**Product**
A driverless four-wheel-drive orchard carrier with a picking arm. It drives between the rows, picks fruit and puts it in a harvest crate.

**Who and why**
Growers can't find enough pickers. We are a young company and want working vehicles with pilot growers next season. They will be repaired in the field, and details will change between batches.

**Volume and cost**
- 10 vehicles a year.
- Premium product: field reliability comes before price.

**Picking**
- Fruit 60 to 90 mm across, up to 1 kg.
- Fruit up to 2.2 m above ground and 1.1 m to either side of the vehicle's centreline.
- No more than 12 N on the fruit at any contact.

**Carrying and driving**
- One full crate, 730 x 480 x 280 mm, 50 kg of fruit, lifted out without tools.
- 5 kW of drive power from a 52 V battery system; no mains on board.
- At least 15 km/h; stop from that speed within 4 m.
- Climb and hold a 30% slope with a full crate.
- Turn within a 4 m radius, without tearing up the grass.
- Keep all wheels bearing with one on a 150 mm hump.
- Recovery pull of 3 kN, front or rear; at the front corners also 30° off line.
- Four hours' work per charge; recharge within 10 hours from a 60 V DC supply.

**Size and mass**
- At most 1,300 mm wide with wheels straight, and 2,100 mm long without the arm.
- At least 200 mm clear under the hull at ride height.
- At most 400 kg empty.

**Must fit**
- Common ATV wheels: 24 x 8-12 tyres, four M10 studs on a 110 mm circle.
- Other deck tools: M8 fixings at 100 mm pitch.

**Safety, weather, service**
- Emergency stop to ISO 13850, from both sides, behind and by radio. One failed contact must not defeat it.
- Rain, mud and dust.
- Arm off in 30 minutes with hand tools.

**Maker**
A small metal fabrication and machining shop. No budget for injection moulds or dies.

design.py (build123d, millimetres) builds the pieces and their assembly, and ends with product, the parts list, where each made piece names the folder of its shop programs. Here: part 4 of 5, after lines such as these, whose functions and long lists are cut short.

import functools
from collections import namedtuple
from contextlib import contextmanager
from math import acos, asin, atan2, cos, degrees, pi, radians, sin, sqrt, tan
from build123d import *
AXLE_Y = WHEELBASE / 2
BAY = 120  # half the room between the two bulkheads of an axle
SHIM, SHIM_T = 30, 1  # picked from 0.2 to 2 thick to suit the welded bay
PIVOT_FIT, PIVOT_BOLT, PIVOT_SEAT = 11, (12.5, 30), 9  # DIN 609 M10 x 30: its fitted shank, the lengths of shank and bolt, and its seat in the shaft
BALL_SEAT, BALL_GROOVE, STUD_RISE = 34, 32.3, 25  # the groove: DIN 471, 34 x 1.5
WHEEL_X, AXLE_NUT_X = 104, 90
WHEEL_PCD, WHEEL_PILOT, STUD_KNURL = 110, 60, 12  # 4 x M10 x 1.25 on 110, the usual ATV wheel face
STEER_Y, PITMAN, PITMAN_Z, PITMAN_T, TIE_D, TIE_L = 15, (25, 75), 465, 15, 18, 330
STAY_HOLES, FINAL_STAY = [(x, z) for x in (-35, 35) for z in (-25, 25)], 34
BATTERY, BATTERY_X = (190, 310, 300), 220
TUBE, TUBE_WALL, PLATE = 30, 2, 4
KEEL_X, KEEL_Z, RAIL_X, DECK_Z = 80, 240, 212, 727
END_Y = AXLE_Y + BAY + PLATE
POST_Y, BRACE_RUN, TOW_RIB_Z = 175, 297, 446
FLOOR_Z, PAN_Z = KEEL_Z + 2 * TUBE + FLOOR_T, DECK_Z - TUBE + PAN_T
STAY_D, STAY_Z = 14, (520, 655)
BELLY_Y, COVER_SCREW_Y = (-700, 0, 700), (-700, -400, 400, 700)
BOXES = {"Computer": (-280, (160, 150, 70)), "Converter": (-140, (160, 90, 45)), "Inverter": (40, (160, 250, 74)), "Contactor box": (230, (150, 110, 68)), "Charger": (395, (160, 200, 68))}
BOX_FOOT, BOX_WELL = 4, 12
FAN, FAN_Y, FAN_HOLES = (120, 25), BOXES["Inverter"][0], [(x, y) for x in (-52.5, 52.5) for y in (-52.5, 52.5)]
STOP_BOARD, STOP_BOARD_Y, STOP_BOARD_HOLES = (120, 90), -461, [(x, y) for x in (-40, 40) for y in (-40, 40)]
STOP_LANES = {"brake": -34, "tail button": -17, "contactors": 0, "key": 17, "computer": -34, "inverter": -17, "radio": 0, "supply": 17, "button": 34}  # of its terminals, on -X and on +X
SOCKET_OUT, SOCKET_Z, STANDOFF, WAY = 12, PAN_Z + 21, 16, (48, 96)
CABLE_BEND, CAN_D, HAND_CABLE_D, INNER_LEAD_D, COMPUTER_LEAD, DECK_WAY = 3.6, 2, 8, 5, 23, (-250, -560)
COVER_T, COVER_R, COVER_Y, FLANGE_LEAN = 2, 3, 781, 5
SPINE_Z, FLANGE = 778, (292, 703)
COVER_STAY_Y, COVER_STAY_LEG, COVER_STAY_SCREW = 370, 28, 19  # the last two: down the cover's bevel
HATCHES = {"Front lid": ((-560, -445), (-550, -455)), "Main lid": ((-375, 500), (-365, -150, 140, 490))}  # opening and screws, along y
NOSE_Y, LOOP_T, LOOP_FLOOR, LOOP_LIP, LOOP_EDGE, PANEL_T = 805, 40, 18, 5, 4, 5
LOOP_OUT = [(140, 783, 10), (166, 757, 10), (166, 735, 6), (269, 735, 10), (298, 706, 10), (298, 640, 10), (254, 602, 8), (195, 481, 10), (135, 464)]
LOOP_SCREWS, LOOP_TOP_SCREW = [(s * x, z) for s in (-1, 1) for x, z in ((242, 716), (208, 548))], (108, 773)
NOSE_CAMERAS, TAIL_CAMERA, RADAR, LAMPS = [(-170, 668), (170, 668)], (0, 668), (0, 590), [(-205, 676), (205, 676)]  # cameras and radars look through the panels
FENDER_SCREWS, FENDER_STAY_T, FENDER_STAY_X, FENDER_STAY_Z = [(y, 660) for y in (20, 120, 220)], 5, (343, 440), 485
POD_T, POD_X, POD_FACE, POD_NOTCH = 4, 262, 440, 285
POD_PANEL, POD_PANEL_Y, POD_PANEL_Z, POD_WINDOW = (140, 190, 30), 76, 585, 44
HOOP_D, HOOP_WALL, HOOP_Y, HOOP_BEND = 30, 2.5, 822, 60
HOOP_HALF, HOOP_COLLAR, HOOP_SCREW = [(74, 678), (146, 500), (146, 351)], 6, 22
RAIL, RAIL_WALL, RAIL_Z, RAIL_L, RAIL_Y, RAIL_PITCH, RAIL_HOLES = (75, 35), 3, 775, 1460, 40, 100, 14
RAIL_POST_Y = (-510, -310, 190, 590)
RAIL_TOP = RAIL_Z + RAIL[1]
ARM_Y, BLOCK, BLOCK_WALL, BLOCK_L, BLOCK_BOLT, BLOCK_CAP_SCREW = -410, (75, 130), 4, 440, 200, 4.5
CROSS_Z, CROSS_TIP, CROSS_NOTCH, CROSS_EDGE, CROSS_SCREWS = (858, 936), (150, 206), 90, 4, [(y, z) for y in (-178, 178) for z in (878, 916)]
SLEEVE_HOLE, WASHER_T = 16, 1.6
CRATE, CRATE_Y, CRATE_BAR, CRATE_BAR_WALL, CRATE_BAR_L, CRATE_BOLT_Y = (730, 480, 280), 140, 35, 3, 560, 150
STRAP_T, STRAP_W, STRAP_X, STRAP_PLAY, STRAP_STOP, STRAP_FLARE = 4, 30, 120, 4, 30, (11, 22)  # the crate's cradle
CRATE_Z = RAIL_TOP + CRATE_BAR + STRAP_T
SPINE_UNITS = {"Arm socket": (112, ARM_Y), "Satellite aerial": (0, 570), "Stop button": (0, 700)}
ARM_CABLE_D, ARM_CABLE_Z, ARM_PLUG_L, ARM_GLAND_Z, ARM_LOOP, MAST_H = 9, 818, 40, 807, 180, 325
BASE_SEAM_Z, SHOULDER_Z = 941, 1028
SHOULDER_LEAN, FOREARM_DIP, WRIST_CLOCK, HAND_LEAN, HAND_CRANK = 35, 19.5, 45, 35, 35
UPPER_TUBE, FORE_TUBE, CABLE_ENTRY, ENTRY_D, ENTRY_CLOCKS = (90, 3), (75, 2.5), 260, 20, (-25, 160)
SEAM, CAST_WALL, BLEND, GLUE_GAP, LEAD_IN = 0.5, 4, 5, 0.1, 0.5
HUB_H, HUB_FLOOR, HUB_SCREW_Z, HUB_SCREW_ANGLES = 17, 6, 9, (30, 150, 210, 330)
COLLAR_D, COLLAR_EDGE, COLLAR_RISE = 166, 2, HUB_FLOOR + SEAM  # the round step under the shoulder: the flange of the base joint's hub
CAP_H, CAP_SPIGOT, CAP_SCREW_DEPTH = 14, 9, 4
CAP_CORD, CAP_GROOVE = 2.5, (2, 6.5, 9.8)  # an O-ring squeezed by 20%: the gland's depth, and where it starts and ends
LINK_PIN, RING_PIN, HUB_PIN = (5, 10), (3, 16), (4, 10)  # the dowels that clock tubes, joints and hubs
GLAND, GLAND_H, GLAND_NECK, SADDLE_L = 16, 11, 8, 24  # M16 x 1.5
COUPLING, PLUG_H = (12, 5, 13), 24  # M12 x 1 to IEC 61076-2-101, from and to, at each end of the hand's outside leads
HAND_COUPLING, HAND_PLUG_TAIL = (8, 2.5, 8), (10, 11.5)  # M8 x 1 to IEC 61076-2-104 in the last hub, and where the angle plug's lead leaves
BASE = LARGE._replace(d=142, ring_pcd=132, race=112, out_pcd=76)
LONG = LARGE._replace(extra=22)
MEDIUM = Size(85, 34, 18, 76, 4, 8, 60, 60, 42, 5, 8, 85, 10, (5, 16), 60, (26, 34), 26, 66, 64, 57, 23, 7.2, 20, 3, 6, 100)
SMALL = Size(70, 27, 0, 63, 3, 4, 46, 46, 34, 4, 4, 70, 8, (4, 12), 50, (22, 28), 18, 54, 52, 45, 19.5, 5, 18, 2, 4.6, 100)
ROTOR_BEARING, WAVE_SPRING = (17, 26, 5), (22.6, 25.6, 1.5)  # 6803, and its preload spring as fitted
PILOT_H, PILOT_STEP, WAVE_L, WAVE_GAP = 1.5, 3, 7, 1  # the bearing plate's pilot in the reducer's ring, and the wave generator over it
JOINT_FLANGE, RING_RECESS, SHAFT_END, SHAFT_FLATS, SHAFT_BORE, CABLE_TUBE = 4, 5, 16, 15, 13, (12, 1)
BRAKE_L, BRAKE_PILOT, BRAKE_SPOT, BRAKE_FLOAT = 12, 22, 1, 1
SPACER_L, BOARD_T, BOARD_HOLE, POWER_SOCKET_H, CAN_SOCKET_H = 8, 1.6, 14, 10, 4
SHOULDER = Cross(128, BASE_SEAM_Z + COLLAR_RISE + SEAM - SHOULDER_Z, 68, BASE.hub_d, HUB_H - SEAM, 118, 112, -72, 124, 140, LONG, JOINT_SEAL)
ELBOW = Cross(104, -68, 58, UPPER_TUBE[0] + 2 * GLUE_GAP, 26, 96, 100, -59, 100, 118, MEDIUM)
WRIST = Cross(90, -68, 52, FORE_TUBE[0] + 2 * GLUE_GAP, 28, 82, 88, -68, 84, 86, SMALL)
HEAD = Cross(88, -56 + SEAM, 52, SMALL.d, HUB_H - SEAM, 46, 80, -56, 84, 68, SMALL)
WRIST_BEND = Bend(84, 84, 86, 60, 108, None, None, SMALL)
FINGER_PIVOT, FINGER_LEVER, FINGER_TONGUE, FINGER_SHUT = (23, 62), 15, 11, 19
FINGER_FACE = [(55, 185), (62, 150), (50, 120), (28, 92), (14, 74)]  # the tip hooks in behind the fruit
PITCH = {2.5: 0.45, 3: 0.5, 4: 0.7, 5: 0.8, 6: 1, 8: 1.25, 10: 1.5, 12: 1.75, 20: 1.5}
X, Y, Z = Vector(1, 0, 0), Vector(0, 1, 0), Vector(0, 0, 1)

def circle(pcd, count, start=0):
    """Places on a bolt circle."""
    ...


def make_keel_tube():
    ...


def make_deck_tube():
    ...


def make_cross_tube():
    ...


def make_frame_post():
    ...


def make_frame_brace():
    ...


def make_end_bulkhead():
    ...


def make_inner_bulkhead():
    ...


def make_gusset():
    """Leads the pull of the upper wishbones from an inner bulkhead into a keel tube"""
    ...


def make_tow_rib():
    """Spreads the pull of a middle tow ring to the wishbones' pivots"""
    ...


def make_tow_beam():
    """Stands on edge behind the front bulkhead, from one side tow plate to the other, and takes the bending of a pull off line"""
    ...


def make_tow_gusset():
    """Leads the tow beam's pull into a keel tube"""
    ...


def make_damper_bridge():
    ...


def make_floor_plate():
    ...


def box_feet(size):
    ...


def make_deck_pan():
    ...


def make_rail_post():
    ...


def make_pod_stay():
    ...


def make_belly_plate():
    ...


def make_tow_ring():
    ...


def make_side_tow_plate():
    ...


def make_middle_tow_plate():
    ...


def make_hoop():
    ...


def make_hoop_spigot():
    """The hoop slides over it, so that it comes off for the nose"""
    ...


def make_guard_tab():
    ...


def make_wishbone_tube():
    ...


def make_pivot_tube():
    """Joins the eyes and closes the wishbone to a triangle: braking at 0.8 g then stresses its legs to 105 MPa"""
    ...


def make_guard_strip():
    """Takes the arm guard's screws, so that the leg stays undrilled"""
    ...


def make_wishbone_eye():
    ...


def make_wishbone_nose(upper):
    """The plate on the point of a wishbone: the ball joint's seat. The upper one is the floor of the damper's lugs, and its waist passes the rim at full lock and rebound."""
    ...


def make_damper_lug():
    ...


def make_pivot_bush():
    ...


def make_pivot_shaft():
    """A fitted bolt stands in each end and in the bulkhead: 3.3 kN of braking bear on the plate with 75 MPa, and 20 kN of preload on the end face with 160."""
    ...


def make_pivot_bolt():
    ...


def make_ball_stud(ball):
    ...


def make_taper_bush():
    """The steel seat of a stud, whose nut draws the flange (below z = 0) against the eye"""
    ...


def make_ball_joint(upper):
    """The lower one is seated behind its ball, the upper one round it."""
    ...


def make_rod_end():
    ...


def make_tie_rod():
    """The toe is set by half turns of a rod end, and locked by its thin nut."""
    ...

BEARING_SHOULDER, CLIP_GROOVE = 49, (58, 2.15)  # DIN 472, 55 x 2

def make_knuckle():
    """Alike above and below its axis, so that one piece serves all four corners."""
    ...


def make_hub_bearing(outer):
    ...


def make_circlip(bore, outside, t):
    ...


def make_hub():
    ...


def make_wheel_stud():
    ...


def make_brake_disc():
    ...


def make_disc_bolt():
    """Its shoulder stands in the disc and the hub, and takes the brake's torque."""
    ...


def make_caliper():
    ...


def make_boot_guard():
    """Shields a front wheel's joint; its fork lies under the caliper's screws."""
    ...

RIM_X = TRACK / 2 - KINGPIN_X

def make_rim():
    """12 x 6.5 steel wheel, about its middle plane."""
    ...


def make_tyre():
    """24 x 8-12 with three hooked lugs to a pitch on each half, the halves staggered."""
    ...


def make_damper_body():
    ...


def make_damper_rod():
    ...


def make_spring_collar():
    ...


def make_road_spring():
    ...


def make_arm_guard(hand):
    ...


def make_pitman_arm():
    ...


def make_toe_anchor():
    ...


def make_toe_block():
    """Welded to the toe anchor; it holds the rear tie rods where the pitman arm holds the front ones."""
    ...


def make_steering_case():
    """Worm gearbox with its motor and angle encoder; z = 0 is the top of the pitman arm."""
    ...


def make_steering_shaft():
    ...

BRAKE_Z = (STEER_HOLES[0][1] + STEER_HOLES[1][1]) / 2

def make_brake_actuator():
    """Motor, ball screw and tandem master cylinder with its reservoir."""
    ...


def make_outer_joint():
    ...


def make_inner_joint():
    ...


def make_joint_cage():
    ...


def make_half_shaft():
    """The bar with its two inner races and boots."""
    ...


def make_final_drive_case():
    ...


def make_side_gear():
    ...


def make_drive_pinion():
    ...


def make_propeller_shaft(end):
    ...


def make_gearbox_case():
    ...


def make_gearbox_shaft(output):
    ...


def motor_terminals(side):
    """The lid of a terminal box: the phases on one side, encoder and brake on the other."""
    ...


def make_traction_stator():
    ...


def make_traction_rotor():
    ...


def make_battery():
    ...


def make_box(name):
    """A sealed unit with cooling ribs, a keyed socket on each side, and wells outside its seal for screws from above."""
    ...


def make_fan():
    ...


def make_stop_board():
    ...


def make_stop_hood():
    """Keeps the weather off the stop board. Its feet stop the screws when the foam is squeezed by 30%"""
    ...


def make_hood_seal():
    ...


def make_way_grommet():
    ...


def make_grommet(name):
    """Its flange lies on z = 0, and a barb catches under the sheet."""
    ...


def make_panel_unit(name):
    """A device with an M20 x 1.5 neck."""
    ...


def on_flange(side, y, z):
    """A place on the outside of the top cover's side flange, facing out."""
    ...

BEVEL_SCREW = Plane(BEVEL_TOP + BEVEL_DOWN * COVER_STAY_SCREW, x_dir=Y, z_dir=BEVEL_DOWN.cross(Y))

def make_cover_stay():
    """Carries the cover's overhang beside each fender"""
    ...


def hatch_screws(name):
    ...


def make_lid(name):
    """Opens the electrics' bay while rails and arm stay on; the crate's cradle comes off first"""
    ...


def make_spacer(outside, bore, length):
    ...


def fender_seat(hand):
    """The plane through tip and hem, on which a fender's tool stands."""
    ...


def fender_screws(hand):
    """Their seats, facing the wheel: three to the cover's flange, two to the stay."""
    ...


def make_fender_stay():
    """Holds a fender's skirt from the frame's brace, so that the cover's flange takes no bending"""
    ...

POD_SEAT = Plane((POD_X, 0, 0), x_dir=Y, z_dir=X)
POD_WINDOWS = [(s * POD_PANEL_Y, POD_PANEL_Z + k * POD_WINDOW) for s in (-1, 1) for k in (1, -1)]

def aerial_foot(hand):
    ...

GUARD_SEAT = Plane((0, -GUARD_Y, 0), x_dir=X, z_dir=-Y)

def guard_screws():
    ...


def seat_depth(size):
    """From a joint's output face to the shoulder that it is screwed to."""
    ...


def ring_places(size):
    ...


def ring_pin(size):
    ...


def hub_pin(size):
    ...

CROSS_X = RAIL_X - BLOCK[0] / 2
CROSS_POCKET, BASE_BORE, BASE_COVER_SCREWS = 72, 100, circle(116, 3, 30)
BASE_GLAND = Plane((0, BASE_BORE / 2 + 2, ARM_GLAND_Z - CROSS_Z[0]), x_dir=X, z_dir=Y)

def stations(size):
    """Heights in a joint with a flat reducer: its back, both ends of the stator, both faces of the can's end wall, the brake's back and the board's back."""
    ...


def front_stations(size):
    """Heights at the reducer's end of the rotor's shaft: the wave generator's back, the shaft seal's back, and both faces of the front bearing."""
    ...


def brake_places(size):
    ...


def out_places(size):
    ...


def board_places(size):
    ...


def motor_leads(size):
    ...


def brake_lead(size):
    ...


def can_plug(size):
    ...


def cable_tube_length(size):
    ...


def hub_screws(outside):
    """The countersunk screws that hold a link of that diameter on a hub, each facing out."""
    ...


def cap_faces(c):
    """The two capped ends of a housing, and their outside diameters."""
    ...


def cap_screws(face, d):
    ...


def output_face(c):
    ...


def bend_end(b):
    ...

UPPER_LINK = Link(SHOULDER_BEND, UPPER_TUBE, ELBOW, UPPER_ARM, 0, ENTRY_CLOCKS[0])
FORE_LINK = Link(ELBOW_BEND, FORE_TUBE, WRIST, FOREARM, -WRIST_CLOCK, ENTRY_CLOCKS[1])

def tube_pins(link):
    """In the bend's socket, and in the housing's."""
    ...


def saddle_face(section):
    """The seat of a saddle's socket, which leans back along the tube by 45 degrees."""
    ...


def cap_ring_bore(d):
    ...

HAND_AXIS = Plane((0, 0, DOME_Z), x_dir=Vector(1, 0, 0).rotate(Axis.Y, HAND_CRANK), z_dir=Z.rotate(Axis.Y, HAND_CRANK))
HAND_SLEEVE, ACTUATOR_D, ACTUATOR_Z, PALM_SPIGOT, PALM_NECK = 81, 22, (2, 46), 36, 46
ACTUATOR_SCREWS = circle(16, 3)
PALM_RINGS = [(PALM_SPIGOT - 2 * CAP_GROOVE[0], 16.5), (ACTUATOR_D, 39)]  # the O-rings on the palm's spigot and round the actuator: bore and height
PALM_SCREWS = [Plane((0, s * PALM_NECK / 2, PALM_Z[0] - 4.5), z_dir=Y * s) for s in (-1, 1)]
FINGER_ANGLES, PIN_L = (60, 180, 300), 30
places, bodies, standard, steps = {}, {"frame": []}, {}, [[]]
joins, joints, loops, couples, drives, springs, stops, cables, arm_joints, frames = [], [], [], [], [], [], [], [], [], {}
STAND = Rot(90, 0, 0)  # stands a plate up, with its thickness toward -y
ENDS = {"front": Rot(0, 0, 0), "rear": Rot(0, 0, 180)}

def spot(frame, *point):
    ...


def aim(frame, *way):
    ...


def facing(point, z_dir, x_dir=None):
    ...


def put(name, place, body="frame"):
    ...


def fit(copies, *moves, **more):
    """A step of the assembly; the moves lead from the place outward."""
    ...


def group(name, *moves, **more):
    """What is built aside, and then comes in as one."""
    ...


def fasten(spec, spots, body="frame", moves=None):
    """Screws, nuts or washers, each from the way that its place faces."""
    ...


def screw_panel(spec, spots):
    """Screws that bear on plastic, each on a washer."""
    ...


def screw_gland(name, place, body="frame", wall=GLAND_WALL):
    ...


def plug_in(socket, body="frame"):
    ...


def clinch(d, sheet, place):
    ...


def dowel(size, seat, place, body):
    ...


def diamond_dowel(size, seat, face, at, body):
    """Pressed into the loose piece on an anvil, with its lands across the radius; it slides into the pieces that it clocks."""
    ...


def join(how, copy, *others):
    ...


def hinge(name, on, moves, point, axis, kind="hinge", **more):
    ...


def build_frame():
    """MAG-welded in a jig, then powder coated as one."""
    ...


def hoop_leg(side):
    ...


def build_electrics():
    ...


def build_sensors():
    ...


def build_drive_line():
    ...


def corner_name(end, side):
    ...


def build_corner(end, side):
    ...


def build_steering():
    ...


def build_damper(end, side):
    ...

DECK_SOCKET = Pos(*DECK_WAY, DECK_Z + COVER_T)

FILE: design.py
def build_bodywork():
    with group("top cover", Z * 200):
        cover = fit(put("Top cover", Pos(0, 0, 0)))
        for s in (-1, 1):
            for nut in (on_flange(s, e * (AXLE_Y - y), z).offset(-COVER_T) for e in (-1, 1) for y, z in FENDER_SCREWS):
                clinch(6, cover, facing(nut.origin, -nut.z_dir))
        for c in (c for name in HATCHES for c in hatch_screws(name)):
            clinch(4, cover, facing((*c, SPINE_Z - COVER_T), -Z))
        screw_gland("Cable socket", DECK_SOCKET, wall=COVER_T)
        fit([put(name, Pos(*at, SPINE_Z)) for name, at in SPINE_UNITS.items()], Z * 40)
        fasten("ISO4035 M20x1.5", [facing((*at, SPINE_Z - COVER_T), -Z) for at in SPINE_UNITS.values()], moves=[Z * -30])
    fasten("TAPPING 4.8x13", [Pos(s * RAIL_X, y, DECK_Z + COVER_T) for s in (-1, 1) for y in COVER_SCREW_Y])
    fasten("ISO7380 M5x12", [turn * Pos(0, e * COVER_STAY_Y, 0) * BEVEL_SCREW.location for turn in ENDS.values() for e in (-1, 1)])
    for name, (y, size) in BOXES.items():  # each goes straight down through the main hatch, and is screwed and plugged through it
        fit(put(name, Pos(0, y, PAN_Z)), Z * 90)
        fasten("ISO4762 M5x10", [Pos(x, y + dy, PAN_Z + BOX_FOOT) for x, dy in box_feet(size)], moves=[Z * 90])
    fit(put("Front lid", Pos(0, 0, SPINE_Z)), Z * 40)
    with group("main lid", Z * 40):
        fit(put("Main lid", Pos(0, 0, SPINE_Z)))
        fit(put("Fan", Pos(0, FAN_Y, SPINE_Z)), Z * -30)
        fasten("ISO7380 M4x10", [Pos(x, FAN_Y + y, SPINE_Z + COVER_T) for x, y in FAN_HOLES])
    for name in HATCHES:
        fasten("ISO7380 M4x6", [Pos(*c, SPINE_Z + COVER_T) for c in hatch_screws(name)])
    fit(put("Nose guard", GUARD_SEAT.location), Y * -180)
    screw_panel("ISO7380 M6x16", [screw.location for screw in guard_screws()])
    for k, (end, turn) in enumerate(ENDS.items(), 1):
        stand = turn * Pos(0, LOOP_T - NOSE_Y, 0) * STAND
        panel = stand * Pos(0, 0, LOOP_T - LOOP_FLOOR - PANEL_T)
        join("press", f"End bulkhead-{k}", *fit([put("Panel spacer", turn * facing((x, -END_Y, z), -Y)) for x, z in LOOP_SCREWS], aim(turn, Y * -40)))
        with group(end + " loop", aim(turn, Y * -60)):
            fit(put("Loop", stand))
            fit(put("Nose panel" if end == "front" else "Tail panel", panel), aim(turn, Y * 40))
            for lamp in LAMPS if end == "rear" else ():
                fit(put("Tail lamp", panel * Pos(*lamp, PANEL_T)), aim(turn, Y * -40))
                fasten("ISO7040 M8", [panel * facing((*lamp, 0), -Z)])
        for x, z in LOOP_SCREWS:
            fasten("TAPPING 4.8x45", [turn * facing((x, PLATE - END_Y, z), Y)], moves=[aim(turn, Y * 47), Z * (530 - z), aim(turn, X * 2 * x)])
        fasten("TAPPING 3.9x13", [turn * Pos(s * LOOP_TOP_SCREW[0], -LOOP_TOP_SCREW[1], LOOP_OUT[0][1]) for s in (-1, 1)])
    fit(put("Hoop", Pos(0, -HOOP_Y, 0) * STAND), Z * 60)
    fasten("ISO7380 M6x16", [hoop_leg(s) * facing((HOOP_D / 2, 0, HOOP_SCREW), X) for s in (-1, 1)])
    for hand, pod, fourth in ((-1, "Side pod A", "Key switch"), (1, "Side pod B", "Socket")):
        turn = Rot(0, 0, 90 - 90 * hand)
        seat, face, foot = turn * POD_SEAT.location, POD_FACE - POD_X, turn * aerial_foot(hand).location
        with group(pod.lower(), aim(turn, X * 220)):
            fit(put(pod, seat))
            fit([put("Pod panel", seat * Pos(s * POD_PANEL_Y, POD_PANEL_Z, face)) for s in (-1, 1)], aim(turn, X * 40))
            fit([put(name, seat * Pos(*c, face + 4)) for name, c in zip(("Camera", "Ranger", "Stop button", fourth), POD_WINDOWS)], aim(turn, X * 60))
            fasten("ISO4035 M20x1.5", [seat * facing((*c, face - POD_T), -Z) for c in POD_WINDOWS])
            if hand > 0:
                fit(put("Stop receiver", foot * Pos(0, 0, -POD_T)), aim(foot, X * -150))
            fit(put("Whip aerial", foot), aim(foot, Z * 30))
            if hand < 0:
                fasten("ISO7040 M8", [foot * facing((0, 0, -POD_T), -Z)])
        screw_panel("ISO7380 M6x16", [seat * Pos(s * POST_Y, z, face) for s in (-1, 1) for z in STAY_Z])
    for turn in ENDS.values():
        for hand in (1, -1):
            axle = turn * Pos(0, -AXLE_Y, 0) * Rot(0, 0, 90 - 90 * hand)
            fit(put("Fender A" if hand > 0 else "Fender B", axle * fender_seat(hand).location), aim(axle, X * 400))
            screw_panel("ISO7380 M6x12", [axle * screw.location for screw in fender_screws(hand)])
    for end in ENDS:
        for side in (-1, 1):
            wheel = corner_name(end, side) + " wheel"
            rim = frames[wheel] * Pos(0, 0, RIM_X)
            frames[wheel + " tyre"] = fit([put("Rim", rim, wheel), put("Tyre", rim, wheel)], aim(rim, Z * 250))[1]
            fasten("ISO4032 M10x1.25", [frames[wheel] * Pos(*c, WHEEL_X + 4) for c in circle(WHEEL_PCD, 4, 45)], wheel)


def build_deck():
    for s in (-1, 1):
        middle = Pos(s * RAIL_X, RAIL_Y, RAIL_Z + RAIL[1] / 2)
        rail = fit(put("Rail", middle), Z * 60)
        for e in (-1, 1):
            join("glue", rail, fit(put("Rail plug", middle * facing((0, e * RAIL_L / 2, 0), Y * e, X)), Y * e * 30))
    fasten("ISO4762 M8x20", [Pos(s * RAIL_X, y, RAIL_Z + RAIL_WALL) for s in (-1, 1) for y in RAIL_POST_Y], moves=[Z * 60])
    fit([put("Mount sleeve", Pos(s * RAIL_X, ARM_Y + e * BLOCK_BOLT, RAIL_Z + RAIL_WALL)) for s in (-1, 1) for e in (-1, 1)], Z * 40)
    mount = Pos(0, ARM_Y, 0)
    with group("arm mount", Z * 200):
        fit(put("Pedestal", mount))
        build_joint("base", BASE, mount * Pos(0, 0, BASE_SEAM_Z), mount * Pos(0, 0, BASE_SEAM_Z), "frame", "shoulder", (-170, 170), 150, 260, 90)
        with group("base cover", Z * -30):
            fit(put("Base cover", mount * Pos(0, 0, CROSS_Z[0])))
            screw_gland("Arm gland", mount * Pos(0, 0, CROSS_Z[0]) * BASE_GLAND.location)
        fasten("ISO7380 M4x10", [mount * facing((*c, CROSS_Z[0] - 3), -Z) for c in BASE_COVER_SCREWS])
        for turn in ENDS.values():
            side = mount * turn
            fit(put("Arm block", side * Pos(RAIL_X, 0, RAIL_TOP + BLOCK[1] / 2)), aim(side, X * 60))
            fasten("ISO4762 M8x20", [side * facing((CROSS_X + BLOCK_WALL, y, z), X) for y, z in CROSS_SCREWS], moves=[aim(side, X * 100)])
    for side in (mount * turn for turn in ENDS.values()):
        for e in (-1, 1):
            fasten("ISO4017 M8x55", [side * Pos(RAIL_X, e * BLOCK_BOLT, RAIL_TOP + BLOCK_WALL)], moves=[Z * 58, aim(side, Y * e * 60)])
            fasten("ISO7040 M8", [side * facing((RAIL_X, e * BLOCK_BOLT, RAIL_Z), -Z)], moves=[Z * -18, aim(side, X * 100)])
            fit(put("Block cap", side * Pos(RAIL_X, e * BLOCK_L / 2, RAIL_TOP + BLOCK[1] / 2) * facing((0, 0, 0), Y * e, X * -e)), aim(side, Y * e * 20))
            fasten("TAPPING 2.9x13", [side * facing((CROSS_X, e * (BLOCK_L / 2 - BLOCK_CAP_SCREW), RAIL_TOP + BLOCK[1] / 2), -X)])
    fit(put("Arm plug", Pos(*SPINE_UNITS["Arm socket"], SPINE_Z) * Rot(0, 0, -90)), Z * 15, X * 40, Z * 145)


def build_cradle():
    rows = [CRATE_Y + s * CRATE_BOLT_Y for s in (-1, 1)]
    bolts = [(s * RAIL_X, y) for s in (-1, 1) for y in rows]
    fit([put("Mount sleeve", Pos(*c, RAIL_Z + RAIL_WALL)) for c in bolts], Z * 40)
    with group("cradle", Z * 80):
        bars = fit([put("Crate bar", Pos(0, y, RAIL_TOP + CRATE_BAR / 2) * Rot(0, 0, 90)) for y in rows])
        seats = fit([put("Cross strap", Pos(0, y, CRATE_Z)) for y in rows], Z * 40)
        under = fit([put("Long strap", Pos(s * STRAP_X, CRATE_Y, CRATE_Z) * Rot(0, 0, 90)) for s in (-1, 1)], Z * -120)
    for bar, seat in zip(bars, seats):
        join("weld", bar, seat, *under)
    fasten("ISO4762 M8x50", [Pos(*c, RAIL_TOP + CRATE_BAR_WALL) for c in bolts], moves=[Z * 100])
    for x, y in bolts:
        fasten("ISO7040 M8", [facing((x, y, RAIL_Z), -Z)], moves=[Z * -20, X * x * 2])
    join("rests", fit(put("Crate", Pos(0, CRATE_Y, CRATE_Z)), Z * 80), *seats)


OVER_CRATE = {"base": -68, "shoulder": 42, "elbow": 51, "wrist pitch": -95, "wrist yaw": -59, "tool roll": 0}  # the hand points down
IN_CRATE = OVER_CRATE | {"shoulder": 35, "elbow": 61, "wrist pitch": -83, "wrist yaw": -47}
SIZE_NAMES = {BASE: ("Large", "Large", "Base", "Medium", "Large"), LONG: ("Long", "Large", "Large", "Large", "Large"),
              MEDIUM: ("Medium", "Medium", "Medium", "Medium", "Large"), SMALL: ("Small",) * 5}  # reducer, motor, case, brake, board


def build_joint(name, size, fixed, turning, on, moves, reach, rated, peak, speed, liner="Cable bush"):
    """A joint is built as a cartridge, screwed into its link, and given the hub that the next link slides over."""
    (gear, kind, case, holder, driver), spun, out = (word + " " for word in SIZE_NAMES[size]), name + " rotor", aim(fixed, Z)
    wave_z, seal_z, ring_z, bearing_z = front_stations(size)
    reducer, _, _, wall, back, brake, board = stations(size)
    motor = fixed * Pos(0, 0, -size.extra)
    bearing = lambda z: [put("Rotor bearing outer", motor * Pos(0, 0, z), on), put("Rotor bearing inner", motor * Pos(0, 0, z), spun)]
    with group(name + " joint", out * 170):
        can = fit(put(case + "motor can", motor, on))
        stator = fit(put(kind + "stator", motor, on), out * 60)
        fit(put("Wave spring", motor * Pos(0, 0, back + 2), on), out * 60)
        with group(spun, out * 100):
            shaft = fit(put(kind + "rotor shaft", motor, spun))
            rotor = fit(put(kind + "rotor", motor, spun), out * 60)
            rear = fit(bearing(wall - ROTOR_BEARING[2]), out * -40)
        with group(name + " bearing plate", out * 30):
            plate = fit(put(case + "bearing plate", motor, on))
            front = fit(bearing(bearing_z), out * 20)
            join("snap", plate, fit(put("Bore snap ring", motor * Pos(0, 0, ring_z), on), out * 15))
        join("snap", shaft, fit(put("Shaft snap ring", motor * Pos(0, 0, ring_z), spun), out * 20))
        join("press", plate, front[0], fit(put("Shaft seal", motor * Pos(0, 0, seal_z), on), out * 20))
        # The wave generator is pressed on while the shaft's rear end is bare and stands on the anvil.
        with group(name + " reducer", out * 30):
            ring, cup, wave = fit([put(gear + "reducer ring", fixed, on), put(gear + "reducer cup", turning, moves), put(gear + "wave generator", motor, spun)])
            join("press", wave, fit(put("Tube seal", motor * Pos(0, 0, wave_z + WAVE_L), spun), out * -30))
            diamond_dowel(RING_PIN, ring, motor * Pos(0, 0, reducer), ring_pin(size), on)
        fit([put(holder + "brake", motor * Pos(0, 0, back), on), put(holder + "brake rotor", motor * Pos(0, 0, back), spun)], out * -30)
        fasten("ISO4762 M3x16", [motor * facing((*c, brake + BRAKE_SPOT), -Z) for c in brake_places(size)], on)
        fit(put("Motor encoder ring", collar := motor * Pos(0, 0, brake - 5) * Rot(0, 0, 180), spun), out * -20)
        fasten("ISO4026 M2.5x6", [collar * facing((SHAFT_FLATS / 2 + 6, 0, 2), X)], spun)
        fit([put("Board spacer", motor * Pos(*c, brake - SPACER_L), on) for c in board_places(size)], out * -20)
        card = fit(put(driver + "servo board", motor * Pos(0, 0, board + BOARD_T) * Rot(0, 180, 0), on), out * -20)
        join("press", card, fit(put("Tube bush", motor * Pos(0, 0, board), on), out * -20))
        fasten("ISO4762 M2.5x16", [motor * facing((*c, board), -Z) for c in board_places(size)], on)
        tube = fit(put(gear + "cable tube", turning * Pos(0, 0, -3 - cable_tube_length(size)), moves), out * 150)
        join("glue", tube, cup)
        fit(put("Output encoder ring", collar := motor * Pos(0, 0, board - 6) * Rot(0, 0, -90), moves), out * -20)  # its screw points between the plugs
        fasten("ISO4026 M2.5x6", [collar * facing((CABLE_TUBE[0] / 2 + 6, 0, 2), X)], moves)
    join("glue", can, stator)
    join("glue", shaft, rotor)
    join("press", shaft, wave, rear[1], front[1])
    # Ring and hub screws are grade 12.9: their friction holds twice the working torque.
    length = 5 * -(-(seat_depth(size) - size.extra - RING_RECESS + 2 * size.ring_screw) // 5)
    fasten(f"ISO4762 M{size.ring_screw}x{length:g}", [motor * Pos(*c, -RING_RECESS) for c in ring_places(size)], on, [out * (length + size.extra + 10)])
    fit(put(case + "joint seal", fixed, on), out * 20)
    with group(name + " hub", out * 30):  # no press force goes through the output bearing
        hub = fit(put(case + "joint hub", turning, moves))
        diamond_dowel(HUB_PIN, hub, turning, hub_pin(size), moves)
        join("press", hub, fit(put(liner, turning * Pos(0, 0, HUB_FLOOR), moves), out * 30))
    fasten(f"ISO4762 M{size.out_screw}x16", [turning * Pos(*c, HUB_FLOOR) for c in out_places(size)], moves, [out * 32])
    hinge(name, on, moves, spot(fixed, 0, 0, -12), out, range=reach)
    hinge(spun, on, spun, spot(motor, 0, 0, wall), out)
    couples.append({"follows": spun, "drive": name, "ratio": -size.ratio, "between": [wave, cup], "unit": True})
    drives.append({"joint": name, "by": [stator, rotor], "rated": rated, "peak": peak, "speed": speed, "brake": True})
    arm_joints.append((size, motor, turning, on, moves))


def hold_on_hub(size, outside, turning, body):
    fasten("ISO10642 M{}x{}".format(*size.hub_screw), [turning * screw.location for screw in hub_screws(outside)], body)


def o_ring(bore):
    standard[name := f"O-ring {bore}x{CAP_CORD}"] = {"bought": f"ORING {bore}x{CAP_CORD}"}
    return name


def close_housing(c, frame, body, holes):
    for (face, d), hole in zip(cap_faces(c), holes):
        place = frame * face.location
        with group(f"{body} cap {d}", aim(place, Z * 30)):
            fit(put(f"Cap {d}" + " with hole" * hole, place, body))
            fit(put(o_ring(cap_ring_bore(d)), place * Pos(0, 0, -sum(CAP_GROOVE[1:]) / 2), body), aim(place, Z * -10))
            if hole:
                screw_gland("Cable socket", place * Pos(0, 0, CAP_H), body)
        fasten("TAPPING 2.9x13", [frame * screw.location for screw in cap_screws(face, d)], body)
        if hole:
            plug_in(place * Pos(0, 0, CAP_H), body)


def build_link(body, link, names, turning):
    """A quarter bend, a tube and a housing, bonded with epoxy; two dowels at each end clock them, and hold them if the bond fails."""
    start = turning * bend_end(link.bend).location
    along, tube = aim(start, Z), start * Pos(0, 0, -link.bend.socket_depth)
    frame = frames[body] = start * Pos(0, 0, link.reach - link.bend.run) * Rot(0, 0, link.twist)
    saddle = frames[body + " saddle"] = tube * Pos(0, 0, CABLE_ENTRY) * Rot(0, 0, link.entry)
    with group(body, aim(turning, Z * 30)):
        bend = fit(put(names[0], turning, body))
        pipe_ = fit(put(names[1], tube, body), along * 70)
        housing = fit(put(names[2], frame, body), along * 50)
        with group(body + " saddle", aim(saddle, Y * -20)):
            pad = fit(put(body.capitalize() + " saddle", saddle, body))
            screw_gland("Cable socket", socket_seat := saddle * saddle_face(link.tube).location, body)
        join("glue", pipe_, bend, housing, pad)
        for socket, pins in zip((bend, housing), tube_pins(link)):
            for pin in pins:
                dowel(LINK_PIN, socket, tube * pin.offset(-link.tube[1]).location, body)
    hold_on_hub(link.bend.size, link.bend.collar, turning, body)
    plug_in(socket_seat, body)
    return frame, frame * output_face(link.housing).location

def build_arm():
    upper = Z.rotate(Axis.Y, -SHOULDER_LEAN)
    fore = (-X).rotate(Axis.Y, -FOREARM_DIP)
    above = Z.rotate(Axis.Y, -FOREARM_DIP)
    roll_axis = above * cos(radians(HAND_LEAN)) - Y * sin(radians(HAND_LEAN))
    turned_to = lambda fixed, way: facing(fixed.position, aim(fixed, Z), way)

    shoulder = frames["shoulder"] = Pos(0, ARM_Y, SHOULDER_Z)
    foot = Pos(0, ARM_Y, BASE_SEAM_Z + COLLAR_RISE)
    with group("shoulder housing", Z * 40):
        fit(put("Shoulder housing", shoulder, "shoulder"))
        fit(put("Large joint seal", foot * Rot(180, 0, 0), "shoulder"), Z * -20)
    hold_on_hub(BASE, SHOULDER.d, foot, "shoulder")
    fixed = shoulder * output_face(SHOULDER).location
    build_joint("shoulder", LONG, fixed, turned_to(fixed, upper), "shoulder", "upper arm", (SHOULDER_LEAN - 90, SHOULDER_LEAN + 90), 200, 430, 90)
    elbow, fixed = build_link("upper arm", UPPER_LINK, ("Shoulder bend", "Upper arm tube", "Elbow housing"), turned_to(fixed, upper))
    bent = 90 + FOREARM_DIP - SHOULDER_LEAN
    build_joint("elbow", MEDIUM, fixed, turned_to(fixed, fore), "upper arm", "forearm", (-150 - bent, 150 - bent), 75, 160, 120)
    wrist, fixed = build_link("forearm", FORE_LINK, ("Elbow bend", "Forearm tube", "Wrist housing"), turned_to(fixed, fore))
    pitch = turned_to(fixed, fore)
    build_joint("wrist pitch", SMALL, fixed, pitch, "forearm", "wrist", (-180, 180), 25, 54, 180)
    # The bend has no cap: the yaw board's leads are plugged on the bench, and those from the pitch board are drawn through its tube as the wrist goes on.
    with group("wrist", aim(pitch, Z * 30)):
        fit(put("Wrist bend", pitch, "wrist"))
        fixed = pitch * bend_end(WRIST_BEND).location
        turning = turned_to(fixed, roll_axis.cross(fore))
        build_joint("wrist yaw", SMALL, fixed, turning, "wrist", "head", (-120, 120), 25, 54, 180)
    hold_on_hub(SMALL, WRIST_BEND.collar, pitch, "wrist")
    head = frames["head"] = turning * Pos(0, 0, SEAM - HEAD.start)
    fit(put("Head housing", head, "head"), fore * 30)
    hold_on_hub(SMALL, HEAD.d, turning, "head")
    fixed = head * output_face(HEAD).location
    turning = turned_to(fixed, fore)
    build_joint("tool roll", SMALL, fixed, turning, "head", "hand", (-180, 180), 25, 54, 180, "Hand socket")
    fit(put("Hand plug", turning * Pos(0, 0, HUB_FLOOR), "hand"), aim(turning, Z * 20))
    build_hand(turning)
    close_housing(SHOULDER, shoulder, "shoulder", (True, True))
    close_housing(ELBOW, elbow, "upper arm", (True, False))
    close_housing(WRIST, wrist, "forearm", (True, False))
    close_housing(HEAD, head, "head", (False, True))
    plug_in(DECK_SOCKET)


def build_hand(turning):
    hand = frames["hand"] = turning * HAND_AXIS.location
    along = aim(hand, Z)
    with group("hand", aim(turning, Z * 30)):
        palm = fit(put("Palm", hand, "hand"))
        for bore, z in PALM_RINGS:
            fit(put(o_ring(bore), hand * Pos(0, 0, z), "hand"), along * -30)
        motor = fit([put("Hand actuator", hand, "hand"), put("Hand actuator rod", hand, "spool")], along * -80)
        fasten("ISO10642 M3x8", [hand * Pos(*c, ACTUATOR_Z[1] + 3) for c in ACTUATOR_SCREWS], "hand", [along * 40])
        fit(put("Spool", hand * Pos(0, 0, FINGER_PIVOT[1]), "spool"), along * 30)
        for k, angle in enumerate(FINGER_ANGLES, 1):
            body, frame = f"finger {k}", hand * Rot(0, 0, angle)
            (x0, z0), (x1, z1) = FINGER_FACE[:2]
            face = frame * facing(((x0 + x1) / 2, 0, (z0 + z1) / 2), (z1 - z0, 0, x0 - x1), Y)
            with group(body, aim(frame, X * 40)):
                finger = fit(put("Finger", frame, body))
                join("glue", finger, fit(put("Finger pad", face, body), aim(face, Z * 10)))
            x, z = FINGER_PIVOT
            join("press", palm, fit(put("Finger pin", frame * facing((x, -PIN_L / 2, z), Y), "hand"), aim(frame, Y * 45)))
            hinge(body, "hand", body, spot(frame, x, 0, z), aim(frame, -Y))
            loops.append({"between": ["spool", body], "type": "slot", "at": spot(frame, x - FINGER_LEVER, 0, z), "axis": aim(frame, Y), "along": aim(frame, X)})
        fit(put("Hand body", turning, "hand"), along * -50)
        fasten("TAPPING 2.9x9.5", [hand * screw.location for screw in PALM_SCREWS], "hand")
    hold_on_hub(SMALL, HAND_SLEEVE, turning, "hand")
    hinge("grip", "hand", "spool", spot(hand, 0, 0, ACTUATOR_Z[1]), -along, "slide", range=[0, round(FINGER_LEVER * sin(radians(FINGER_SHUT)), 1)])
    drives.append({"joint": "grip", "by": motor, "rated": 600, "peak": 700, "speed": 5, "brake": True})


def build():
    build_frame()
    build_electrics()
    build_drive_line()
    corners = [(end, side) for end in ENDS for side in (-1, 1)]
    for corner in corners:
        build_corner(*corner)
    build_steering()
    for corner in corners:
        build_damper(*corner)
    build_sensors()
    build_bodywork()
    build_deck()
    build_cradle()
    build_arm()
    lay_cables()



def lay(d, *runs, finish="black rubber", bend=CABLE_BEND):
    """A cable through corners, each rounded to a bend of some diameters. A run is a list of points on the frame, or comes from on()."""
    corners = [c if isinstance(c, tuple) and len(c) == 2 else ("frame", Vector(c)) for run in runs for c in run]
    legs = [b - a for (_, a), (_, b) in zip(corners, corners[1:])]
    ways = [leg.normalized() for leg in legs]
    halves = [0, *[radians(a.get_angle(b)) / 2 for a, b in zip(ways, ways[1:])], 0]
    room = [(leg.length - 0.2) / (tan(a) + tan(b) + 1e-9) for leg, a, b in zip(legs, halves, halves[1:])]
    through = [[*corners[0], ways[0]]]
    for k, (before, after) in enumerate(zip(ways, ways[1:]), 1):
        (body, corner), half = corners[k], halves[k]
        back = min(bend * d, room[k - 1], room[k]) * tan(half)
        if half < 0.01:
            through.append([body, corner, before])
            continue
        middle = [[body, corner + (after - before).normalized() * back * tan(half / 2), (before + after).normalized()]] * (half > 0.5)
        through += [[body, corner - before * back, before], *middle, [body, corner + after * back, after]]
    cables.append({"d": d, "finish": finish, "through": [*through, [*corners[-1], ways[-1]]]})


def on(body, frame, *points):
    return [(body, spot(frame, *point)) for point in points]


def outlet(unit, side, lane, d, level=None):
    """From a unit's socket or the stop board's terminal outward, and down through the pan to that level; the computer's leads drop outside the long runs."""
    y, x, z = (BOXES[unit][0], BOXES[unit][1][0] / 2 + SOCKET_OUT, SOCKET_Z) if unit in BOXES else (STOP_BOARD_Y, STOP_BOARD[0] / 2 - 2, PAN_Z + STANDOFF + 4)
    turn = side * (x + CABLE_BEND * d + (COMPUTER_LEAD if unit == "Computer" else 2))
    return [(side * x, y + lane, z), (turn, y + lane, z), *[(turn, y + lane, level)] * bool(level)]


def link(d, side, start, end, level=None, finish="black rubber"):
    """Two units on one side of the pan, over it or under it."""
    a, b = (outlet(unit, side, lane, d, level) for unit, lane in (start, end))
    if not level:
        a[1], b[1] = ((side * max(abs(a[1][0]), abs(b[1][0])), *corner[1:]) for corner in (a[1], b[1]))
    lay(d, a, b[::-1], finish=finish)


def feed(unit, side, lane, d, level, *way, end):
    """From a unit down to that level, by way of some places (x, y) on it, and to its end."""
    lay(d, outlet(unit, side, lane, d, level), [(*at, level) for at in way], end)


def to_pod(unit, side, lane, d, level, drop, window, aside=0):
    y, z = side * window[0] + aside, window[1]
    feed(unit, side, lane, d, level, (side * (drop - 180), y), (side * drop, y), end=[(side * drop, y, z), (side * (POD_FACE - 22), y, z)])


def lay_power():
    motor, orange = places["Traction stator"][0], "#d9641e rubber"
    for s in (-1, 1):
        for y, lane, colour in ((-40, -25, "black rubber"), (40, -14, orange)):
            lay(9, [(s * BATTERY_X, y, FLOOR_Z + BATTERY[2] + 14), (s * BATTERY_X, y, 652)], outlet("Contactor box", s, lane, 9, 652)[::-1], finish=colour)
        link(10, s, ("Contactor box", -38), ("Inverter", 38), finish=orange if s > 0 else "black rubber")
    for side, lane, d in ((1, -26, 10), (1, -12, 10), (1, 2, 10), (-1, -12, 6)):
        lid = motor * motor_terminals(side).location
        corners = outlet("Inverter", side, lane, d)
        end = Vector(lid.position.X, corners[0][1], lid.position.Z)
        lay(d, corners, [end + aim(lid, Z) * (abs(corners[1][0] - end.X) * sqrt(2)), end], finish=orange if side > 0 else "black rubber")
    link(7, 1, ("Contactor box", 36), ("Charger", -30))
    link(5, -1, ("Converter", -32), ("Computer", 40))
    feed("Contactor box", -1, 36, 6, 646, (-150, 40), end=outlet("Converter", -1, 2, 6, 660)[::-1])
    link(4, -1, ("Computer", 32), ("Inverter", 10), 688)
    link(4, 1, ("Computer", 28), ("Contactor box", -2), 688)
    x, y = SPINE_UNITS["Arm socket"]
    feed("Contactor box", 1, 10, ARM_CABLE_D, 656, (40, 150), (x, y), end=[(x, y, SPINE_Z - 26)])
    feed("Contactor box", -1, 16, 6, 666, (-40, 150), (-20, -480), (0, STEER_Y - AXLE_Y), end=[(0, STEER_Y - AXLE_Y, PITMAN_Z + PITMAN_T + 108)])
    lay(3, outlet("Converter", 1, 32, 3), [(110, -60, 740), (100, -10, SPINE_Z - 2.5), (FAN[0] / 2, -10, SPINE_Z - 2.5)])
    brake = lambda x: [(x, 320, BRAKE_Z), (x, AXLE_Y - BAY - PLATE - 150, BRAKE_Z)]
    feed("Converter", 1, -4, 5, 670, (105, 150), (38, 320), end=brake(38))
    feed("Computer", -1, 0, 4, 682, (-105, -150), (24, 320), end=brake(24))
    feed("Stop board", -1, STOP_LANES["brake"], 5, 660, (-15, -300), (10, 320), end=brake(10))


def lay_stop_chain():
    link(5, 1, ("Stop board", STOP_LANES["supply"]), ("Converter", -24), 646)
    link(5, 1, ("Stop board", STOP_LANES["computer"]), ("Computer", -22), 648)
    feed("Stop board", 1, STOP_LANES["inverter"], 5, 674, (126, -400), end=outlet("Inverter", 1, -36, 5, 674)[::-1])
    link(5, -1, ("Stop board", STOP_LANES["contactors"]), ("Contactor box", 24), 646)
    x, y = SPINE_UNITS["Stop button"]
    feed("Stop board", -1, STOP_LANES["tail button"], 5, 636, (-150, -300), (-115, 480), (-115, y - 10), end=[(x, y, 722), (x, y, SPINE_Z - 26)])
    to_pod("Stop board", -1, STOP_LANES["button"], 5, 676, 360, POD_WINDOWS[2])
    to_pod("Stop board", 1, STOP_LANES["button"], 5, 668, 360, POD_WINDOWS[2])
    to_pod("Stop board", -1, STOP_LANES["key"], 5, 654, 335, POD_WINDOWS[3], 4)
    to_pod("Converter", -1, 24, 4, 646, 335, POD_WINDOWS[3], -4)
    receiver = aerial_foot(1).location * Pos(-25, -30, -POD_T - 22)
    feed("Stop board", 1, STOP_LANES["radio"], 5, 646, (185, -20), (250, 100), end=[spot(receiver, X * -25), receiver.position])


def lay_sensors():
    to_pod("Computer", -1, 26, 5, 688, 370, POD_WINDOWS[0])
    to_pod("Computer", 1, -4, 5, 678, 395, POD_WINDOWS[0])
    to_pod("Computer", -1, 16, 4, 680, 345, POD_WINDOWS[1])
    to_pod("Computer", 1, 4, 4, 670, 370, POD_WINDOWS[1])
    to_pod("Charger", 1, -12, 7, 660, 355, POD_WINDOWS[3])
    whip = Rot(0, 0, 180) * aerial_foot(-1).location
    feed("Computer", -1, -12, 3, 658, (-170, -20), (-250, 100), end=[spot(whip, Z * -45), spot(whip, Z * -16)])
    x, y = SPINE_UNITS["Satellite aerial"]
    feed("Computer", 1, 8, 3, 664, (45, -150), (105, 480), (x, y), end=[(x, y, SPINE_Z - 26)])
    neck = lambda e, x, z: [(x, e * (END_Y - 52), z), (x, e * (END_Y - 26), z)]
    feed("Computer", -1, -6, 5, 668, (-85, -480), (-100, -680), end=neck(-1, *NOSE_CAMERAS[0]))
    feed("Computer", 1, -16, 5, 632, (50, -480), (100, -680), end=neck(-1, *NOSE_CAMERAS[1]))
    feed("Computer", -1, 8, 5, 650, (-100, -480), (-100, -690), end=neck(-1, *RADAR))
    feed("Computer", 1, -10, 5, 640, (80, -150), (75, 480), (75, 660), end=neck(1, *TAIL_CAMERA))
    feed("Computer", 1, -40, 5, 632, (155, -150), (15, 480), (15, 660), end=neck(1, *RADAR))
    lamp = lambda x, z: [(x, END_Y - 25, z), (x, NOSE_Y - LOOP_FLOOR - 17, z)]
    feed("Converter", -1, 8, 3, 652, (-80, 300), (-100, 480), (-100, 690), end=lamp(*LAMPS[0]))
    feed("Converter", 1, -14, 3, 638, (130, 300), (85, 480), (100, 690), end=lamp(*LAMPS[1]))


def lay_brake_hoses():
    for end, e in (("front", -1), ("rear", 1)):
        for side in (-1, 1):
            knuckle, s = corner_name(end, side) + " knuckle", -e * side
            y = 395 + e * (24 - s * 12)  # of its port on the master cylinder
            inboard = [(s * 50, e * 560, 645), (s * 50, 280 if e < 0 else 495, 645), (-90, y, 645), (-90, y, BRAKE_Z), (-51, y, BRAKE_Z)]
            outboard = [(s * 290, e * (AXLE_Y + 95), 530), (s * 170, e * (AXLE_Y + 85), 560), (s * 100, e * (AXLE_Y + 65), 620)]
            lay(6, on(knuckle, frames[knuckle], (40, -84, 0), (12, -84, 0)), outboard, inboard)


def board_leads(size):
    """Plus, CAN pair and minus: colour, their place in the bundle, where each meets its socket (x, y, z), and how deep it loops behind its plug."""
    board, pin = stations(size)[-1], size.plug_pitch / 2
    power, loop = board - POWER_SOCKET_H, board - size.plug_h - CABLE_BEND * size.lead
    return [("#b3121f rubber", -1, (size.plug, -pin, power), loop - 5), ("#2850a0 rubber", 0, (*can_plug(size), board - CAN_SOCKET_H), loop - 5),
            ("black rubber", 1, (size.plug, pin, power), loop - 1)]


def lay_arm_wires():
    """Each board passes plus, minus and the CAN pair on: the three leads loop from its outlet into the joint's tube, and run to the next board's inlet.
    Each is a finished lead with a plug of its own at both ends, 6 across at most, which passes the tube beside the other two."""
    size, motor, *_ = arm_joints[0]
    (x, y), sheath, bight = SPINE_UNITS["Arm socket"], BASE_GLAND.origin.Y - GLAND_NECK, ARM_Y + ARM_LOOP
    lay(ARM_CABLE_D, [(x, y + ARM_PLUG_L, ARM_CABLE_Z), (x, bight, ARM_CABLE_Z), (0, bight, ARM_GLAND_Z), (0, ARM_Y + sheath, ARM_GLAND_Z)], bend=6)  # slack to lift the plug off
    for colour, k, (x, y, z), _ in board_leads(size):
        low, lane = ARM_GLAND_Z - BASE_SEAM_Z, size.lead * (0.5 * k - 0.5 if k else 1)
        lay(size.lead if k else CAN_D, on("frame", motor, (lane, sheath, low), (lane, y + 23, low), (x, y, low), (x, y, z)), finish=colour)
    for (size, motor, turning, body, moves), (next_size, next_motor, *_), link_ in zip(arm_joints, arm_joints[1:], (None, UPPER_LINK, FORE_LINK, None, None)):
        for (colour, k, (x, y, z), _), (*_, inlet, low) in zip(board_leads(size), board_leads(next_size)):
            d = next_size.lead if k else CAN_D
            lane, deep = k * (d + CAN_D + 0.4) / 2, stations(size)[-1] - size.plug_h - CABLE_BEND * size.lead - (1 if k else 5)
            loop = on(body, motor, (-x, y, z), (-x, y, deep), (0, lane, deep), (0, lane, stations(size)[-1]))
            run = [(0, lane, link_.bend.rise), (link_.reach - 70, lane, link_.bend.rise)] if link_ else [(0, lane, HUB_FLOOR + 6)]
            lay(d, loop, on(moves, turning, (0, lane, -20), *run), on(moves, next_motor, (inlet[0] / 2 - 5 * k, next_size.board / 2 - 6, low), (*inlet[:2], low), inlet), finish=colour)
    size, motor, _, body, _ = arm_joints[-1]
    (x, y), board = can_plug(size), stations(size)[-1]
    lay(1, on(body, motor, *[(-x, y + dy, board - z) for dy, z in ((-0.6, CAN_SOCKET_H), (-4.5, 17), (4.5, 17), (0.6, CAN_SOCKET_H))]))  # the bus's terminating resistor
    for size, motor, _, body, _ in arm_joints:
        _, _, stator, _, _, brake, board = stations(size)
        for lead in motor_leads(size):
            lay(size.lead, on(body, motor, (*lead, stator), (*lead, board + BOARD_T)))
        lay(2, on(body, motor, (*brake_lead(size), brake), (*brake_lead(size), board + BOARD_T)))


def lay_hand_cable():
    """It runs outside the joints, as four leads with a plug at each end: each is a loop, bowed along Y, long enough for its joint's whole range.
    Inside the links, leads with small latching plugs join the sockets' backs."""
    def cap(body, c, back, *heights):
        return on(body, frames[body] * cap_faces(c)[back][0].location, *[(0, 0, CAP_H + h) for h in heights])

    def saddle(body, link_, *heights):
        return on(body, frames[body + " saddle"] * saddle_face(link_.tube).location, *[(0, 0, h) for h in heights])

    def bow(start, out, back, end):
        (body, a), (other, b) = start[-1], end[0]
        lay(HAND_CABLE_D, start, [(body, a + Vector(out)), (other, b + Vector(back))], end, bend=12)

    x, y = DECK_WAY
    lay(HAND_CABLE_D, outlet("Contactor box", -1, 0, HAND_CABLE_D, 656), [(-100, 160, 656), (-80, -130, 664), (x, -380, 664), (x, y, 664), spot(DECK_SOCKET, 0, 0, -GLAND_NECK)])
    lay(HAND_CABLE_D, [spot(DECK_SOCKET, 0, 0, PLUG_H), spot(DECK_SOCKET, 0, 0, PLUG_H + 11), (x - 28, y - 20, 799), (-300, -700, RAIL_TOP + 9), (-160, -700, RAIL_TOP + 9), (-90, -600, RAIL_TOP + 9), (-20, -565, 830), (16, -545, 900)],
        cap("shoulder", SHOULDER, 1, 60, PLUG_H), bend=12)
    lay(INNER_LEAD_D, cap("shoulder", SHOULDER, 1, -GLAND_NECK, -34), cap("shoulder", SHOULDER, 0, -34, -GLAND_NECK))
    bow(cap("shoulder", SHOULDER, 0, PLUG_H, 75), (-10, 145, 30), (60, 135, 0), saddle("upper arm", UPPER_LINK, 110, PLUG_H))
    bow(cap("upper arm", ELBOW, 0, PLUG_H, 60), (-40, 135, -60), (-5, 165, 35), saddle("forearm", FORE_LINK, 45, PLUG_H))
    bow(cap("forearm", WRIST, 0, PLUG_H, 60), (10, 325, 35), (-5, 130, 10), cap("head", HEAD, 1, 45, PLUG_H))
    for body, link_ in (("upper arm", UPPER_LINK), ("forearm", FORE_LINK)):
        c = link_.housing
        lay(INNER_LEAD_D, saddle(body, link_, -GLAND_NECK, -SADDLE_L - 22), on(body, frames[body + " saddle"], (0, -14, 80)),
            on(body, frames[body], (-16, 0, c.start - 50), (-10, -16, -60), (-10, -16, -25), (-10, -16, c.end - 31), (0, 0, c.end - 7)), cap(body, c, 0, -GLAND_NECK), bend=6)
    _, _, turning, *_ = arm_joints[-1]
    for at in circle(2.6, 3):  # without a sheath, the cores of the hand's socket twist freely in the last joint
        lay(CAN_D, on("head", frames["head"] * output_face(HEAD).location, (*at, HEAD.back - CAP_H + GLAND_NECK - HEAD.seam), (*at, -60)), on("hand", turning, (*at, -20), (*at, HUB_FLOOR - 8)))
    tail, z = HAND_PLUG_TAIL[0], HUB_FLOOR + HAND_PLUG_TAIL[1]
    coil = on("hand", turning, (0, -tail, z), (0, -tail - 9.2, z), (18.5, -tail - 9.2, z), (18.5, 18, z + 1), (-14, 18, z + 3))  # long enough to plug in with the hand held off
    lay(3, coil, on("hand", frames["hand"], (0, 0, ACTUATOR_Z[0] - 18), (0, 0, ACTUATOR_Z[0])))


def lay_cables():
    lay_power()
    lay_stop_chain()
    lay_sensors()
    lay_brake_hoses()
    lay_arm_wires()
    lay_hand_cable()


def thread(male, d, pitch, start, end):
    return {"male": male, "d": d, "pitch": pitch, "from": start, "to": end}


def tapped(part):
    return [thread(False, h.d, PITCH[h.d], h.at, h.at + h.along * h.depth) for h in part.holes if h.tap]


if __name__ == "__main__":
    build()
    assembly = Compound(children=[
        *[at * make_keel_tube() for at in places["Keel tube"]],  # Keel tube
        *[at * make_deck_tube() for at in places["Deck tube"]],  # Deck tube
        *[at * make_cross_tube() for at in places["Cross tube"]],  # Cross tube
        *[at * make_frame_post() for at in places["Frame post"]],  # Frame post
        *[at * make_frame_brace() for at in places["Frame brace"]],  # Frame brace
        *[at * make_end_bulkhead() for at in places["End bulkhead"]],  # End bulkhead
        *[at * make_inner_bulkhead() for at in places["Inner bulkhead"]],  # Inner bulkhead
        *[at * make_gusset() for at in places["Gusset"]],  # Gusset
        *[at * make_tow_rib() for at in places["Tow rib"]],  # Tow rib
        *[at * make_tow_beam() for at in places["Tow beam"]],  # Tow beam
        *[at * make_tow_gusset() for at in places["Tow gusset"]],  # Tow gusset
        *[at * make_damper_bridge() for at in places["Damper bridge"]],  # Damper bridge
        *[at * make_floor_plate() for at in places["Floor plate"]],  # Floor plate
        *[at * make_deck_pan() for at in places["Deck pan"]],  # Deck pan
        *[at * make_rail_post() for at in places["Rail post"]],  # Rail post
        *[at * make_pod_stay() for at in places["Pod stay"]],  # Pod stay
        *[at * make_fender_stay() for at in places["Fender stay"]],  # Fender stay
        *[at * make_cover_stay() for at in places["Cover stay"]],  # Cover stay
        *[at * make_side_tow_plate() for at in places["Side tow plate"]],  # Side tow plate
        *[at * make_middle_tow_plate() for at in places["Middle tow plate"]],  # Middle tow plate
        *[at * make_guard_tab() for at in places["Guard tab"]],  # Guard tab
        *[at * make_wishbone_eye() for at in places["Wishbone eye"]],  # Wishbone eye
        *[at * make_damper_lug() for at in places["Damper lug"]],  # Damper lug
        *[at * make_toe_anchor() for at in places["Toe anchor"]],  # Toe anchor
        *[at * make_toe_block() for at in places["Toe block"]],  # Toe block
        *[at * make_tie_rod() for at in places["Tie rod"]],  # Tie rod
        *[at * make_pitman_arm() for at in places["Pitman arm"]],  # Pitman arm
        *[at * make_tow_ring() for at in places["Tow ring"]],  # Tow ring
        *[at * make_hoop() for at in places["Hoop"]],  # Hoop
        *[at * make_hoop_spigot() for at in places["Hoop spigot"]],  # Hoop spigot
        *[at * make_belly_plate() for at in places["Belly plate"]],  # Belly plate
        *[at * make_wishbone_tube() for at in places["Wishbone tube"]],  # Wishbone tube
        *[at * make_pivot_tube() for at in places["Pivot tube"]],  # Pivot tube
        *[at * make_guard_strip() for at in places["Guard strip"]],  # Guard strip
        *[at * make_wishbone_nose(False) for at in places["Lower nose plate"]],  # Lower nose plate
        *[at * make_wishbone_nose(True) for at in places["Upper nose plate"]],  # Upper nose plate
        *[at * make_pivot_bush() for at in places["Pivot bush"]],  # Pivot bush
        *[at * make_pivot_shaft() for at in places["Pivot shaft"]],  # Pivot shaft
        *[at * make_arm_guard(1) for at in places["Arm guard A"]],  # Arm guard A
        *[at * make_arm_guard(-1) for at in places["Arm guard B"]],  # Arm guard B
        *[at * make_boot_guard() for at in places["Boot guard"]],  # Boot guard
        *[at * make_knuckle() for at in places["Knuckle"]],  # Knuckle
        *[at * make_taper_bush() for at in places["Taper bush"]],  # Taper bush
        *[at * make_hub() for at in places["Hub"]],  # Hub
        *[at * make_brake_disc() for at in places["Brake disc"]],  # Brake disc
        *[at * make_road_spring() for at in places["Road spring"]],  # Road spring
        *[at * make_propeller_shaft(-1) for at in places["Front propeller shaft"]],  # Front propeller shaft
        *[at * make_propeller_shaft(1) for at in places["Rear propeller shaft"]],  # Rear propeller shaft
        *[at * make_ball_joint(False) for at in places["Ball joint"]],  # Ball joint
        *[at * make_ball_joint(True) for at in places["Upper ball joint"]],  # Upper ball joint
        *[at * make_ball_stud(26) for at in places["Upper ball stud"]],  # Upper ball stud
        *[at * make_ball_stud(26) for at in places["Ball stud"]],  # Ball stud
        *[at * make_rod_end() for at in places["Rod end"]],  # Rod end
        *[at * make_ball_stud(23) for at in places["Rod end stud"]],  # Rod end stud
        *[at * make_hub_bearing(True) for at in places["Hub bearing outer"]],  # Hub bearing outer
        *[at * make_hub_bearing(False) for at in places["Hub bearing inner"]],  # Hub bearing inner
        *[at * make_circlip(BALL_GROOVE, 40, 1.5) for at in places["Ball joint circlip"]],  # Ball joint circlip
        *[at * make_grommet("Lead grommet") for at in places["Lead grommet"]],  # Lead grommet
        *[at * make_grommet("Lamp grommet") for at in places["Lamp grommet"]],  # Lamp grommet
        *[at * make_grommet("Deck grommet") for at in places["Deck grommet"]],  # Deck grommet
        *[at * make_spacer(SLEEVE_HOLE - 0.5, 8.4, RAIL[1] - RAIL_WALL) for at in places["Mount sleeve"]],  # Mount sleeve
        *[at * make_circlip(BEARING_SHOULDER, CLIP_GROOVE[0], 2) for at in places["Circlip"]],  # Circlip
        *[at * make_way_grommet() for at in places["Way grommet"]],  # Way grommet
        *[at * make_stop_hood() for at in places["Stop hood"]],  # Stop hood
        *[at * make_hood_seal() for at in places["Hood seal"]],  # Hood seal
        *[at * make_lid("Front lid") for at in places["Front lid"]],  # Front lid
        *[at * make_lid("Main lid") for at in places["Main lid"]],  # Main lid
        *[at * make_spacer(20, 8.4, FINAL_STAY - SHIM_T) for at in places["Axle stay"]],  # Axle stay
        *[at * make_spacer(20, 8.4, SHIM_T) for at in places["Shim washer"]],  # Shim washer
        *[at * make_spacer(SHIM, PIVOT_FIT + 0.2, SHIM_T) for at in places["Pivot shim"]],  # Pivot shim
        *[at * make_pivot_bolt() for at in places["Pivot bolt"]],  # Pivot bolt
        *[at * make_spacer(28, 9, 3) for at in places["Pitman washer"]],  # Pitman washer
        *[at * make_wheel_stud() for at in places["Wheel stud"]],  # Wheel stud
        *[at * make_disc_bolt() for at in places["Disc bolt"]],  # Disc bolt
        *[at * make_caliper() for at in places["Caliper"]],  # Caliper
        *[at * make_rim() for at in places["Rim"]],  # Rim
        *[at * make_tyre() for at in places["Tyre"]],  # Tyre
        *[at * make_damper_body() for at in places["Damper body"]],  # Damper body
        *[at * make_damper_rod() for at in places["Damper rod"]],  # Damper rod
        *[at * make_spring_collar() for at in places["Spring collar"]],  # Spring collar
        *[at * make_inner_joint() for at in places["Inner joint"]],  # Inner joint
        *[at * make_outer_joint() for at in places["Outer joint"]],  # Outer joint
        *[at * make_joint_cage() for at in places["Joint cage"]],  # Joint cage
        *[at * make_half_shaft() for at in places["Half shaft"]],  # Half shaft
        *[at * make_final_drive_case() for at in places["Final drive case"]],  # Final drive case
        *[at * make_side_gear() for at in places["Side gear"]],  # Side gear
        *[at * make_drive_pinion() for at in places["Drive pinion"]],  # Drive pinion
        *[at * make_gearbox_case() for at in places["Gearbox case"]],  # Gearbox case
        *[at * make_gearbox_shaft(False) for at in places["Gearbox input"]],  # Gearbox input
        *[at * make_gearbox_shaft(True) for at in places["Gearbox output"]],  # Gearbox output
        *[at * make_traction_stator() for at in places["Traction stator"]],  # Traction stator
        *[at * make_traction_rotor() for at in places["Traction rotor"]],  # Traction rotor
        *[at * make_steering_case() for at in places["Steering case"]],  # Steering case
        *[at * make_steering_shaft() for at in places["Steering shaft"]],  # Steering shaft
        *[at * make_brake_actuator() for at in places["Brake actuator"]],  # Brake actuator
        *[at * make_battery() for at in places["Battery"]],  # Battery
        *[at * make_box("Computer") for at in places["Computer"]],  # Computer
        *[at * make_box("Converter") for at in places["Converter"]],  # Converter
        *[at * make_box("Inverter") for at in places["Inverter"]],  # Inverter
        *[at * make_box("Contactor box") for at in places["Contactor box"]],  # Contactor box
        *[at * make_box("Charger") for at in places["Charger"]],  # Charger
        *[at * make_fan() for at in places["Fan"]],  # Fan
        *[at * make_stop_board() for at in places["Stop board"]],  # Stop board
        *[at * make_spacer(4.2, 3, STANDOFF) for at in places["Board standoff"]],  # Board standoff
        *[at * make_panel_unit("Stop button") for at in places["Stop button"]],  # Stop button
        *[at * make_panel_unit("Key switch") for at in places["Key switch"]],  # Key switch

        *[at * make_panel_unit("Socket") for at in places["Socket"]],  # Socket
        *[at * make_panel_unit("Arm socket") for at in places["Arm socket"]],  # Arm socket
